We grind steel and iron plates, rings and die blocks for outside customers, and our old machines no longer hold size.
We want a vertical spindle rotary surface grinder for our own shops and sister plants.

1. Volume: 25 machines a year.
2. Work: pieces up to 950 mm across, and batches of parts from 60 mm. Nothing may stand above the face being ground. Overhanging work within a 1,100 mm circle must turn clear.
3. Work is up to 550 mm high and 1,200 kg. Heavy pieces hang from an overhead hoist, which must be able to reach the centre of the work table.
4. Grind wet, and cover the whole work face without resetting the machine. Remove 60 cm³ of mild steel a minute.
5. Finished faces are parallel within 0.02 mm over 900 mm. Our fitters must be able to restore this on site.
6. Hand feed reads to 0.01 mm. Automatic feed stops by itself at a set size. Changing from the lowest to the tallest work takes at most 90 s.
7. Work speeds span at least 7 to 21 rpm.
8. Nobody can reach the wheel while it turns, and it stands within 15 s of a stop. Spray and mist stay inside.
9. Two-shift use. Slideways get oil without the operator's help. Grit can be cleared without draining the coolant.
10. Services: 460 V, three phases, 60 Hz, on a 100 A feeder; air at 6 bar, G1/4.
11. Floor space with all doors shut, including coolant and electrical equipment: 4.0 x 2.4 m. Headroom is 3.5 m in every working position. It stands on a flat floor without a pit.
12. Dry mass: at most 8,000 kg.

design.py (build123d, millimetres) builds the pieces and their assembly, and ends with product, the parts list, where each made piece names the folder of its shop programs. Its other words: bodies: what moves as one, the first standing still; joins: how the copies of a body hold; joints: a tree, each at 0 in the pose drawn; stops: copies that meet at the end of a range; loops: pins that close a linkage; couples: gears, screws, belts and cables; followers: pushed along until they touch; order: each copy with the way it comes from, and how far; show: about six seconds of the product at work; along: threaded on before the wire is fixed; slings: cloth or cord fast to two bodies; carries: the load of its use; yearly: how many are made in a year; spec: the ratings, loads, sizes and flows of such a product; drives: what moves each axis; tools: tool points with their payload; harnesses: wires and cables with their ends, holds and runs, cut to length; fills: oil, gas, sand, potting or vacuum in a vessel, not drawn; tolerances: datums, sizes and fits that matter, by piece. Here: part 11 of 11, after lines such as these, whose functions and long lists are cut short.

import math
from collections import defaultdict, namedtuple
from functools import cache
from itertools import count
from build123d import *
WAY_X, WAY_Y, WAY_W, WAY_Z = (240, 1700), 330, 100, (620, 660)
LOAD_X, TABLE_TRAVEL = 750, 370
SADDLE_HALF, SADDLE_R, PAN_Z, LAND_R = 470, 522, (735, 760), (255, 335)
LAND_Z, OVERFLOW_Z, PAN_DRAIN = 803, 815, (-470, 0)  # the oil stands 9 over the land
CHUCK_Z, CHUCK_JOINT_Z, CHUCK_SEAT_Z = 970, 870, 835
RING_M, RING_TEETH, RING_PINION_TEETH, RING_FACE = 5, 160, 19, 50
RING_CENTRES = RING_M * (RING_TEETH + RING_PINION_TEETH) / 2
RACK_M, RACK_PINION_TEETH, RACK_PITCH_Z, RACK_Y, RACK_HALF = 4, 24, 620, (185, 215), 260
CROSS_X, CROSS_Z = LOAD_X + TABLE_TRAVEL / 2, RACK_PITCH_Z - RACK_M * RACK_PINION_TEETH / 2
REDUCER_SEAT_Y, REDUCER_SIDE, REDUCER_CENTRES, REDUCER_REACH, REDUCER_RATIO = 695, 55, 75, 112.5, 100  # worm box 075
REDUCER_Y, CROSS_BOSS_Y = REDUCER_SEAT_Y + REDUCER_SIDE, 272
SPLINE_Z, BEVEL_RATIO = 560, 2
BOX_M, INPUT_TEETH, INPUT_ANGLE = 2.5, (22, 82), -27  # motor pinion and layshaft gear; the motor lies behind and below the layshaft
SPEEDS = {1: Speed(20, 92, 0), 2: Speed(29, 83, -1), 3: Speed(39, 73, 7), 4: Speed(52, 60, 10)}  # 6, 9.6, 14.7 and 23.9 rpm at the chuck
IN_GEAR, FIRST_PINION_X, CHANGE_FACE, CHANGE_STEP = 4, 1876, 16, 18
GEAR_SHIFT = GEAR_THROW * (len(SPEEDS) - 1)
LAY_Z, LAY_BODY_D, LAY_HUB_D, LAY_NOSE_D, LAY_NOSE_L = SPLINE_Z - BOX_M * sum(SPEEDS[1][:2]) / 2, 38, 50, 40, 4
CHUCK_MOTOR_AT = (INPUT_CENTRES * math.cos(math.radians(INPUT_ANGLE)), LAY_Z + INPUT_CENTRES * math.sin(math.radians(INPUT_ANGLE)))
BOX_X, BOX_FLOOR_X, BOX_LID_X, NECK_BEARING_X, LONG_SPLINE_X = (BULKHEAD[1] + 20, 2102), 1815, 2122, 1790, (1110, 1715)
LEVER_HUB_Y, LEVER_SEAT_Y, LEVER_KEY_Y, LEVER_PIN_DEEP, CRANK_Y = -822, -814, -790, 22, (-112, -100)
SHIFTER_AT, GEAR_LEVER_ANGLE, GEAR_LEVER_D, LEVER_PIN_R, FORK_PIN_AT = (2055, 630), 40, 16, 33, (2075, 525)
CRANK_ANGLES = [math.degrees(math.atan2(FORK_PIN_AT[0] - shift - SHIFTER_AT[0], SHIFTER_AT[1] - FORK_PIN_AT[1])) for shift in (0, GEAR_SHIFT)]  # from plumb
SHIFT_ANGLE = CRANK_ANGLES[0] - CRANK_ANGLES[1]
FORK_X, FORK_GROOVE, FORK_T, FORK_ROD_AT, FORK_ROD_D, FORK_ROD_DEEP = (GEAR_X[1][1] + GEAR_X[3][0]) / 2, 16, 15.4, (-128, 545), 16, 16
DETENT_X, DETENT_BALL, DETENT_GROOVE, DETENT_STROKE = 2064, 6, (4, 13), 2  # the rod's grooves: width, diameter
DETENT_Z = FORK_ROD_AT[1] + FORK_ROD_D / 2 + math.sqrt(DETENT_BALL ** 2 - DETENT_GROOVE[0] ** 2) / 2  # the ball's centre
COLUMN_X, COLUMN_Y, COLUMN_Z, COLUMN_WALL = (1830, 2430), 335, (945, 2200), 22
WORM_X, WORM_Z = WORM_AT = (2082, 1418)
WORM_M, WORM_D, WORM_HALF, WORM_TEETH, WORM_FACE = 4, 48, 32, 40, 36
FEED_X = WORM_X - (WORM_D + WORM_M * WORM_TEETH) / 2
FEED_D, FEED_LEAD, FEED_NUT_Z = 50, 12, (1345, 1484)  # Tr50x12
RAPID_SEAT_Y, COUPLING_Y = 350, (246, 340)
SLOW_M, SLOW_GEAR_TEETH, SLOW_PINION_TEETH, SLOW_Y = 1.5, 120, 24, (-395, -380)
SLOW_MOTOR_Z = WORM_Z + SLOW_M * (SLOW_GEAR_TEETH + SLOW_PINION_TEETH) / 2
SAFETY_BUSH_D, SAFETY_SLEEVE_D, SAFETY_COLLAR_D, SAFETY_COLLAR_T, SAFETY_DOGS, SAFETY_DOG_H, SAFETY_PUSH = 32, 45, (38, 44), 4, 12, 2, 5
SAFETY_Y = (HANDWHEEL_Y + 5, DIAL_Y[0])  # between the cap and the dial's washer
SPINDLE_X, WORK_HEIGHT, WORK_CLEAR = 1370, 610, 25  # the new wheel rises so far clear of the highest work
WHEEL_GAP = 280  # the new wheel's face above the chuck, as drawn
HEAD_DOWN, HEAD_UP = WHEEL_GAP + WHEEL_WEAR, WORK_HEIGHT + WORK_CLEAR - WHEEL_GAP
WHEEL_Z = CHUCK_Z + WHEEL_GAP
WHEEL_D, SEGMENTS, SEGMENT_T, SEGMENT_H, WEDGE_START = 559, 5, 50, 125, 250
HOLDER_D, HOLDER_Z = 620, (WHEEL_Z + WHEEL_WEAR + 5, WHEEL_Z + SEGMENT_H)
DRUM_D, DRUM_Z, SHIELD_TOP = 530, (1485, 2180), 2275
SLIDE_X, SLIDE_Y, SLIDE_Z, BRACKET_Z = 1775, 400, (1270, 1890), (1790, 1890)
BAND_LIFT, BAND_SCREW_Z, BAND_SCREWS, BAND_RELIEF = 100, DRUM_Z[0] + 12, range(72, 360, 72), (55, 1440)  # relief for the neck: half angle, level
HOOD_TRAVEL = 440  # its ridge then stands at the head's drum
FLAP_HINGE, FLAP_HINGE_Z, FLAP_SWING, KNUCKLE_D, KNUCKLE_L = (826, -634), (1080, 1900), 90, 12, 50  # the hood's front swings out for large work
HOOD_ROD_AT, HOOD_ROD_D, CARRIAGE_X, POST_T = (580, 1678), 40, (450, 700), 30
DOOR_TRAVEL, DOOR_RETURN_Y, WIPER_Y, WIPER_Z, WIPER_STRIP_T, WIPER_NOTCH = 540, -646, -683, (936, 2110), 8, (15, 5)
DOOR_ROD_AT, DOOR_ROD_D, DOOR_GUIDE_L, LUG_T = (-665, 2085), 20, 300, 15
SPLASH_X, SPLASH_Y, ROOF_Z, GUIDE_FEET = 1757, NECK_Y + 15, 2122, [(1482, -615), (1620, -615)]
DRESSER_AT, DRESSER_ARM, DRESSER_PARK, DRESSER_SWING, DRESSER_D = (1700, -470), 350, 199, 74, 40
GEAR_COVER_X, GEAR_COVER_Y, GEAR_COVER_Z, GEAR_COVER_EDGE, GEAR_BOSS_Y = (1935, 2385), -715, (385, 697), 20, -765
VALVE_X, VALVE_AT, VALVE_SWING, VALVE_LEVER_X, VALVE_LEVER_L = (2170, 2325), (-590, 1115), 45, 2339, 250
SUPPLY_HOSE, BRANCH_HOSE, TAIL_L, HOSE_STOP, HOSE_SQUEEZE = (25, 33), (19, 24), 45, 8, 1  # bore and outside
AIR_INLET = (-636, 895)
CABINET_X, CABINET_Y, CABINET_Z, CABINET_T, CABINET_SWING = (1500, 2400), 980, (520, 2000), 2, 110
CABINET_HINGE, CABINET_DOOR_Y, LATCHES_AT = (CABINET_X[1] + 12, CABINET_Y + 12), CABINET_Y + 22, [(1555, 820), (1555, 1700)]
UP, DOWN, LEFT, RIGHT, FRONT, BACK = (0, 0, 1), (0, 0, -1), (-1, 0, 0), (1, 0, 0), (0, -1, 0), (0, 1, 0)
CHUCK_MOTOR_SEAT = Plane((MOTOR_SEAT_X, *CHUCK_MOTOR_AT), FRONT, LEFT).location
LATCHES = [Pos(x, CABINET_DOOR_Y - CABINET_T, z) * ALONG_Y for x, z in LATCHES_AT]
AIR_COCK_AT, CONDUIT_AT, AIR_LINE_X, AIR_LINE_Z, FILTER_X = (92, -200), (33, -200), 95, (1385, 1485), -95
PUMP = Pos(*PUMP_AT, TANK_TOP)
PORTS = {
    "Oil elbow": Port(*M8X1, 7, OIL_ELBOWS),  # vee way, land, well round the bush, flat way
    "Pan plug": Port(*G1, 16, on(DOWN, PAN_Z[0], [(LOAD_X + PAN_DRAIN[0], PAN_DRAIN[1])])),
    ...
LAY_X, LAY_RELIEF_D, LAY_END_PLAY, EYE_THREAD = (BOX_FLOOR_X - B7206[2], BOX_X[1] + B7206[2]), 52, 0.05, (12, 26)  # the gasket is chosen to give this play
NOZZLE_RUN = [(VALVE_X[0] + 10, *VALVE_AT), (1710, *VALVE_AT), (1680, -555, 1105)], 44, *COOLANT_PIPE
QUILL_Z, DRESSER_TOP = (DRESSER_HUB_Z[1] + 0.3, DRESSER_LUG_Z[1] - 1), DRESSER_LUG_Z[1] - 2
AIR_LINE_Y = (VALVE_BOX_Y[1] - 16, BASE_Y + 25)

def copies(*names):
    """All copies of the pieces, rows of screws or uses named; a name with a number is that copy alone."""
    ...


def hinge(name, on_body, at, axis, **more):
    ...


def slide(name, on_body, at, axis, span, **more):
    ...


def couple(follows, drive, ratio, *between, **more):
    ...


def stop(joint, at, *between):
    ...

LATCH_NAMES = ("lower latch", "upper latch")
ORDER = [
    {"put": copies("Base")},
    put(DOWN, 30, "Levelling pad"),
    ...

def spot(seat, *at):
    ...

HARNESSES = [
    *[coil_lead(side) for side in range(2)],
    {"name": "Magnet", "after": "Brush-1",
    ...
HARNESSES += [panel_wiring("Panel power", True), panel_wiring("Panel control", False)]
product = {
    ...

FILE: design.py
    "joints": [
        slide("table", "frame", (LOAD_X, 0, WAY_Z[1]), RIGHT, (0, TABLE_TRAVEL)),
        hinge("rack pinion", "frame", (CROSS_X, 500, CROSS_Z), BACK),
        hinge("traverse rotor", "frame", (CROSS_X, REDUCER_Y, CROSS_Z + REDUCER_CENTRES), RIGHT),
        hinge("chuck", "table", (LOAD_X, 0, LAND_Z), UP, lifts_off=True),
        hinge("chuck pinion", "table", (LOAD_X + RING_CENTRES, 0, PAN_Z[0]), UP),
        hinge("bevel sleeve", "table", (LOAD_X + RING_CENTRES, 0, SPLINE_Z), RIGHT),
        hinge("splined shaft", "frame", (BOX_X[0], 0, SPLINE_Z), RIGHT),
        slide("fork", "frame", (DETENT_X, *FORK_ROD_AT), LEFT, (0, GEAR_SHIFT)),  # fourth speed at 0, and a lower one at each throw
        slide("detent", "fork", (DETENT_X, FORK_ROD_AT[0], DETENT_Z), UP, (0, DETENT_STROKE)),
        hinge("sliding gear", "fork", (FORK_X, 0, SPLINE_Z), RIGHT),
        hinge("layshaft", "frame", (sum(LAY_X) / 2, 0, LAY_Z), RIGHT),
        hinge("chuck rotor", "frame", (BOX_LID_X, *CHUCK_MOTOR_AT), RIGHT),
        hinge("gear lever", "frame", (SHIFTER_AT[0], GEAR_COVER_Y, SHIFTER_AT[1]), BACK, range=(0, SHIFT_ANGLE), holds_by=copies("Lever friction washer", "Lever hub")),
        slide("head", "frame", (COLUMN_X[0], 0, sum(SLIDE_Z) / 2), UP, (-HEAD_DOWN, HEAD_UP)),
        slide("wheel guard", "head", (SPINDLE_X, 0, BAND_SCREW_Z), UP, (-BAND_LIFT, 0), holds_by=[copies("Band screw")[0], "Wheel guard-1"]),
        hinge("wheel", "head", (SPINDLE_X, 0, DRUM_Z[0]), UP),
        hinge("feed nut", "frame", (FEED_X, 0, WORM_Z), UP),
        hinge("worm shaft", "frame", (WORM_X, 0, WORM_Z), BACK),
        slide("handwheel", "worm shaft", (WORM_X, sum(SAFETY_Y) / 2, WORM_Z), BACK, (0, SAFETY_PUSH), type="turn-slide"),  # pushed in, its dogs turn the worm
        hinge("slow feed", "frame", (WORM_X, SLOW_Y[0], WORM_Z), BACK),  # free as drawn; with the clutch on it turns the worm
        hinge("slow rotor", "frame", (WORM_X, -COLUMN_Y, SLOW_MOTOR_Z), BACK),
        slide("hood", "frame", (sum(CARRIAGE_X) / 2, *HOOD_ROD_AT), RIGHT, (0, HOOD_TRAVEL)),
        slide("door", "frame", (SPLASH_X, *DOOR_ROD_AT), RIGHT, (0, DOOR_TRAVEL)),
        hinge("hood front", "hood", (*FLAP_HINGE, sum(FLAP_HINGE_Z) / 2), UP, range=(0, FLAP_SWING), holds_by=["Flap hinge pin-1", "Flap hinge eye-1"],
              after={"hood": HOOD_TRAVEL, "door": DOOR_TRAVEL}),
        hinge("dresser", "head", (*DRESSER_AT, sum(QUILL_Z) / 2), DOWN, range=(0, DRESSER_SWING)),
        hinge("coolant valve", "frame", (VALVE_X[1], *VALVE_AT), RIGHT, range=(0, VALVE_SWING), holds_by=copies("Valve body", "Valve lever")),
        hinge("cabinet door", "frame", (*CABINET_HINGE, sum(CABINET_Z) / 2), DOWN, range=(0, CABINET_SWING), holds_by="hand", after=dict.fromkeys(LATCH_NAMES, 90)),
        *[hinge(name, "cabinet door", tuple(LATCHES[k].position), BACK, holds_by=[f"Latch housing-{k + 1}", f"Latch cam-{k + 1}"]) for k, name in enumerate(LATCH_NAMES)],
    ],
    "stops": [
        stop("table", 0, "Saddle", "Table buffer-1"), stop("table", TABLE_TRAVEL, "Saddle", "Table buffer-2"),
        stop("head", -HEAD_DOWN, "Head", "Jack lid"), stop("head", HEAD_UP, "Feed stop nut", "Feed nut"),
        stop("wheel guard", 0, "Wheel guard", copies("Band screw")[0]), stop("wheel guard", -BAND_LIFT, "Wheel guard", copies("Band screw")[0]),
        stop("handwheel.slide", 0, "Safety sleeve", "Safety bush"), stop("handwheel.slide", SAFETY_PUSH, "Safety sleeve", "Safety bush"),
        stop("fork", 0, "Shifter fork", "Gear case lid"), stop("fork", GEAR_SHIFT, "Sliding gear", "Splined shaft"),
        stop("detent", 0, "Detent ball", "Detent plunger"), stop("detent", DETENT_STROKE, "Detent ball", "Detent plunger"),
        stop("gear lever", 0, "Lever hub", "Lever stop pin"), stop("gear lever", SHIFT_ANGLE, "Lever hub", "Lever stop pin"),
        stop("hood", 0, "Hood carriage", "Rod post-1"), stop("hood", HOOD_TRAVEL, "Hood carriage", "Rod post-2"),
        stop("door", 0, "Door lug-2", "Door guide"), stop("door", DOOR_TRAVEL, "Door lug-1", "Door guide"),
        stop("hood front", 0, "Hood front", "Hood header"), stop("hood front", FLAP_SWING, "Flap hinge eye-1", "Flap hinge pin-1"),
        stop("coolant valve", 0, "Valve lever", "Valve body"), stop("coolant valve", VALVE_SWING, "Valve lever", "Valve body"),
        stop("cabinet door", 0, "Cabinet door", "Cabinet"), stop("cabinet door", CABINET_SWING, "Hinge eye-1", "Hinge pin-1"),
    ],
    "couples": [
        couple("rack pinion", "table", 360 / (math.pi * RACK_M * RACK_PINION_TEETH), "Rack pinion", "Rack"),
        couple("traverse rotor", "rack pinion", REDUCER_RATIO, "Reducer worm", "Reducer output", unit=True),
        couple("chuck pinion", "chuck", -RING_TEETH / RING_PINION_TEETH, "Chuck pinion", "Ring gear"),
        couple("bevel sleeve", "chuck pinion", BEVEL_RATIO, "Bevel sleeve", "Bevel output", unit=True),
        couple("splined shaft", "bevel sleeve", 1, "Splined shaft", "Bevel sleeve"),
        couple("sliding gear", "splined shaft", 1, "Sliding gear", "Splined shaft"),
        couple("layshaft", "sliding gear", -SPEEDS[IN_GEAR].gear / SPEEDS[IN_GEAR].pinion, "Twin pinion", "Fourth gear"),  # the lever brings in the other pairs
        couple("chuck rotor", "layshaft", -INPUT_TEETH[1] / INPUT_TEETH[0], "Motor pinion", "Input gear"),
        couple("feed nut", "head", -360 / FEED_LEAD, "Feed nut", "Feed screw"),
        couple("worm shaft", "feed nut", -WORM_TEETH, "Worm shaft", "Worm wheel"),
        couple("slow rotor", "slow feed", -SLOW_GEAR_TEETH / SLOW_PINION_TEETH, "Slow pinion", "Slow gear"),
    ],
    "loops": [{"between": ["gear lever", "fork"], "type": "slot", "at": (FORK_PIN_AT[0], sum(CRANK_Y) / 2, FORK_PIN_AT[1]), "axis": BACK,
               "along": tuple(Vector(UP).rotate(Axis.Y, -CRANK_ANGLES[0]))}],
    "followers": [{"joint": "detent", "between": copies("Detent ball", "Fork rod"), "toward": -1}],
    "tolerances": {"together": [["Gear case", "Gear case lid"]]},  # the dowels' holes are reamed through both
    "slings": [[bellows, "frame", "table"] for bellows in copies("Left way cover", "Right way cover", "Spline boot")],  # concertinas that never come taut
    "fills": [{"in": "Gear case-1", "of": "mineral oil", "litres": 8}, {"in": "Saddle-1", "of": "mineral oil", "litres": 31}],
    "harnesses": HARNESSES,
    "drives": [
        {"joint": "wheel", "by": copies("Stator winding", "Rotor core"), "rated": 495, "peak": 1000, "speed": 4320, "brake": False},  # stopped by direct current; nothing holds it at rest
        {"joint": "chuck", "by": copies("Chuck motor", "Chuck motor shaft"), "rated": 1080, "peak": 1620, "speed": 144, "brake": False},
        {"joint": "table", "by": copies("Traverse motor", "Traverse motor shaft"), "rated": 3500, "peak": 6000, "speed": 85, "brake": True},
        {"joint": "head", "by": copies("Rapid motor", "Rapid motor shaft"), "rated": 30000, "peak": 55000, "speed": 8.5, "brake": True},  # the screw locks itself too
        {"joint": "slow feed", "by": copies("Slow motor", "Slow motor shaft"), "rated": 47, "peak": 90, "speed": 42, "brake": False},
        {"joint": "hood", "by": copies("Cylinder barrel", "Cylinder rod"), "rated": 225, "peak": 295, "speed": 200, "brake": False},
        {"joint": "dresser", "by": copies("Dresser actuator", "Actuator shaft"), "rated": 20, "peak": 25, "speed": 10, "brake": True},
    ],
    "tools": [
        {"on": "Chuck body-1", "at": (LOAD_X, 0, CHUCK_Z), "payload_kg": 1360},
        {"on": "Wheel plate-1", "at": (SPINDLE_X, 0, WHEEL_Z), "payload_kg": 0},
    ],
    "carries": [{"on": ["Chuck body-1"], "newtons": 13340}],
    "order": ORDER,
    "show": [
        {"move": {"hood": HOOD_TRAVEL, "door": DOOR_TRAVEL, "head": 150}, "seconds": 0.8},
        {"move": {"hood front": FLAP_SWING}, "seconds": 0.7},
        {"move": {"table": TABLE_TRAVEL, "chuck": 90, "wheel": 360}, "seconds": 1},
        {"move": {"head": 20 - WHEEL_GAP, "chuck": 270, "wheel": 1440}, "seconds": 1.5},
        {"move": {"chuck": 450, "wheel": 2880}, "seconds": 1.2, "steady": True},
        {"move": {"head": 0, "table": 0, "hood front": 0}, "seconds": 1},
        {"move": {"dresser": DRESSER_SWING, "wheel": 3600}, "seconds": 0.6},
        {"move": {"dresser": 0, "hood": 0, "door": 0}, "seconds": 0.8},
    ],
    "spec": {
        "grams": 6600000,
        "size": [3500, 2050, 2740],  # with the tank, as drawn
        "volts": 460, "watts": 45000,
        "mates": [["Reducer case-1", "IEC 80 B14 input"], ["Motor pinion-1", "IEC 100 B14 input", tuple(CHUCK_MOTOR_SEAT.position), RIGHT],
                  ["Column-1", "IEC 90 B14 input", (WORM_X, RAPID_SEAT_Y, WORM_Z), BACK], ["Air filter-1", "G1/4 port"], ["Button plate-1", "30 hole"]],
        "work": [
            {"drive": "head", "by": "motor", "out": "head", "travel": HEAD_DOWN + HEAD_UP, "newtons": 6000, "rated": 30000},  # grinding thrust
            {"drive": "table", "by": "motor", "out": "table", "travel": TABLE_TRAVEL, "newtons": 1340, "rated": 3500},  # friction of the rated load
        ],
        "loads": [
            {"on": "Chuck body-1", "newtons": 13340, "way": DOWN, "at": (LOAD_X, 0, CHUCK_Z)},
            {"on": "Wheel plate-1", "newtons": 6000, "way": UP, "at": (SPINDLE_X - (WHEEL_D - SEGMENT_T) / 2, 0, HOLDER_Z[1])},  # three times the cut at full torque
        ],
        "flows": [
            {"of": "air", "bar": 6, "in": (FILTER_X - 18, *AIR_INLET), "out": (AIR_LINE_X, AIR_LINE_Y[1] + 20, AIR_LINE_Z[0]), "bore": 5},
            *[{"of": "water", "bar": 1, "in": spot(PUMP, 0, 0, -345), "out": out, "bore": 14, "open": {"coolant valve": VALVE_SWING}, "shut": {"coolant valve": 0}}
              for out in (spot(PORTS["Branch tail"].seats[0], 0, 0, TAIL_L - 3), tuple(Edge.make_line(*NOZZLE_RUN[0][1:]) @ 0.97))],
        ],
    },
}
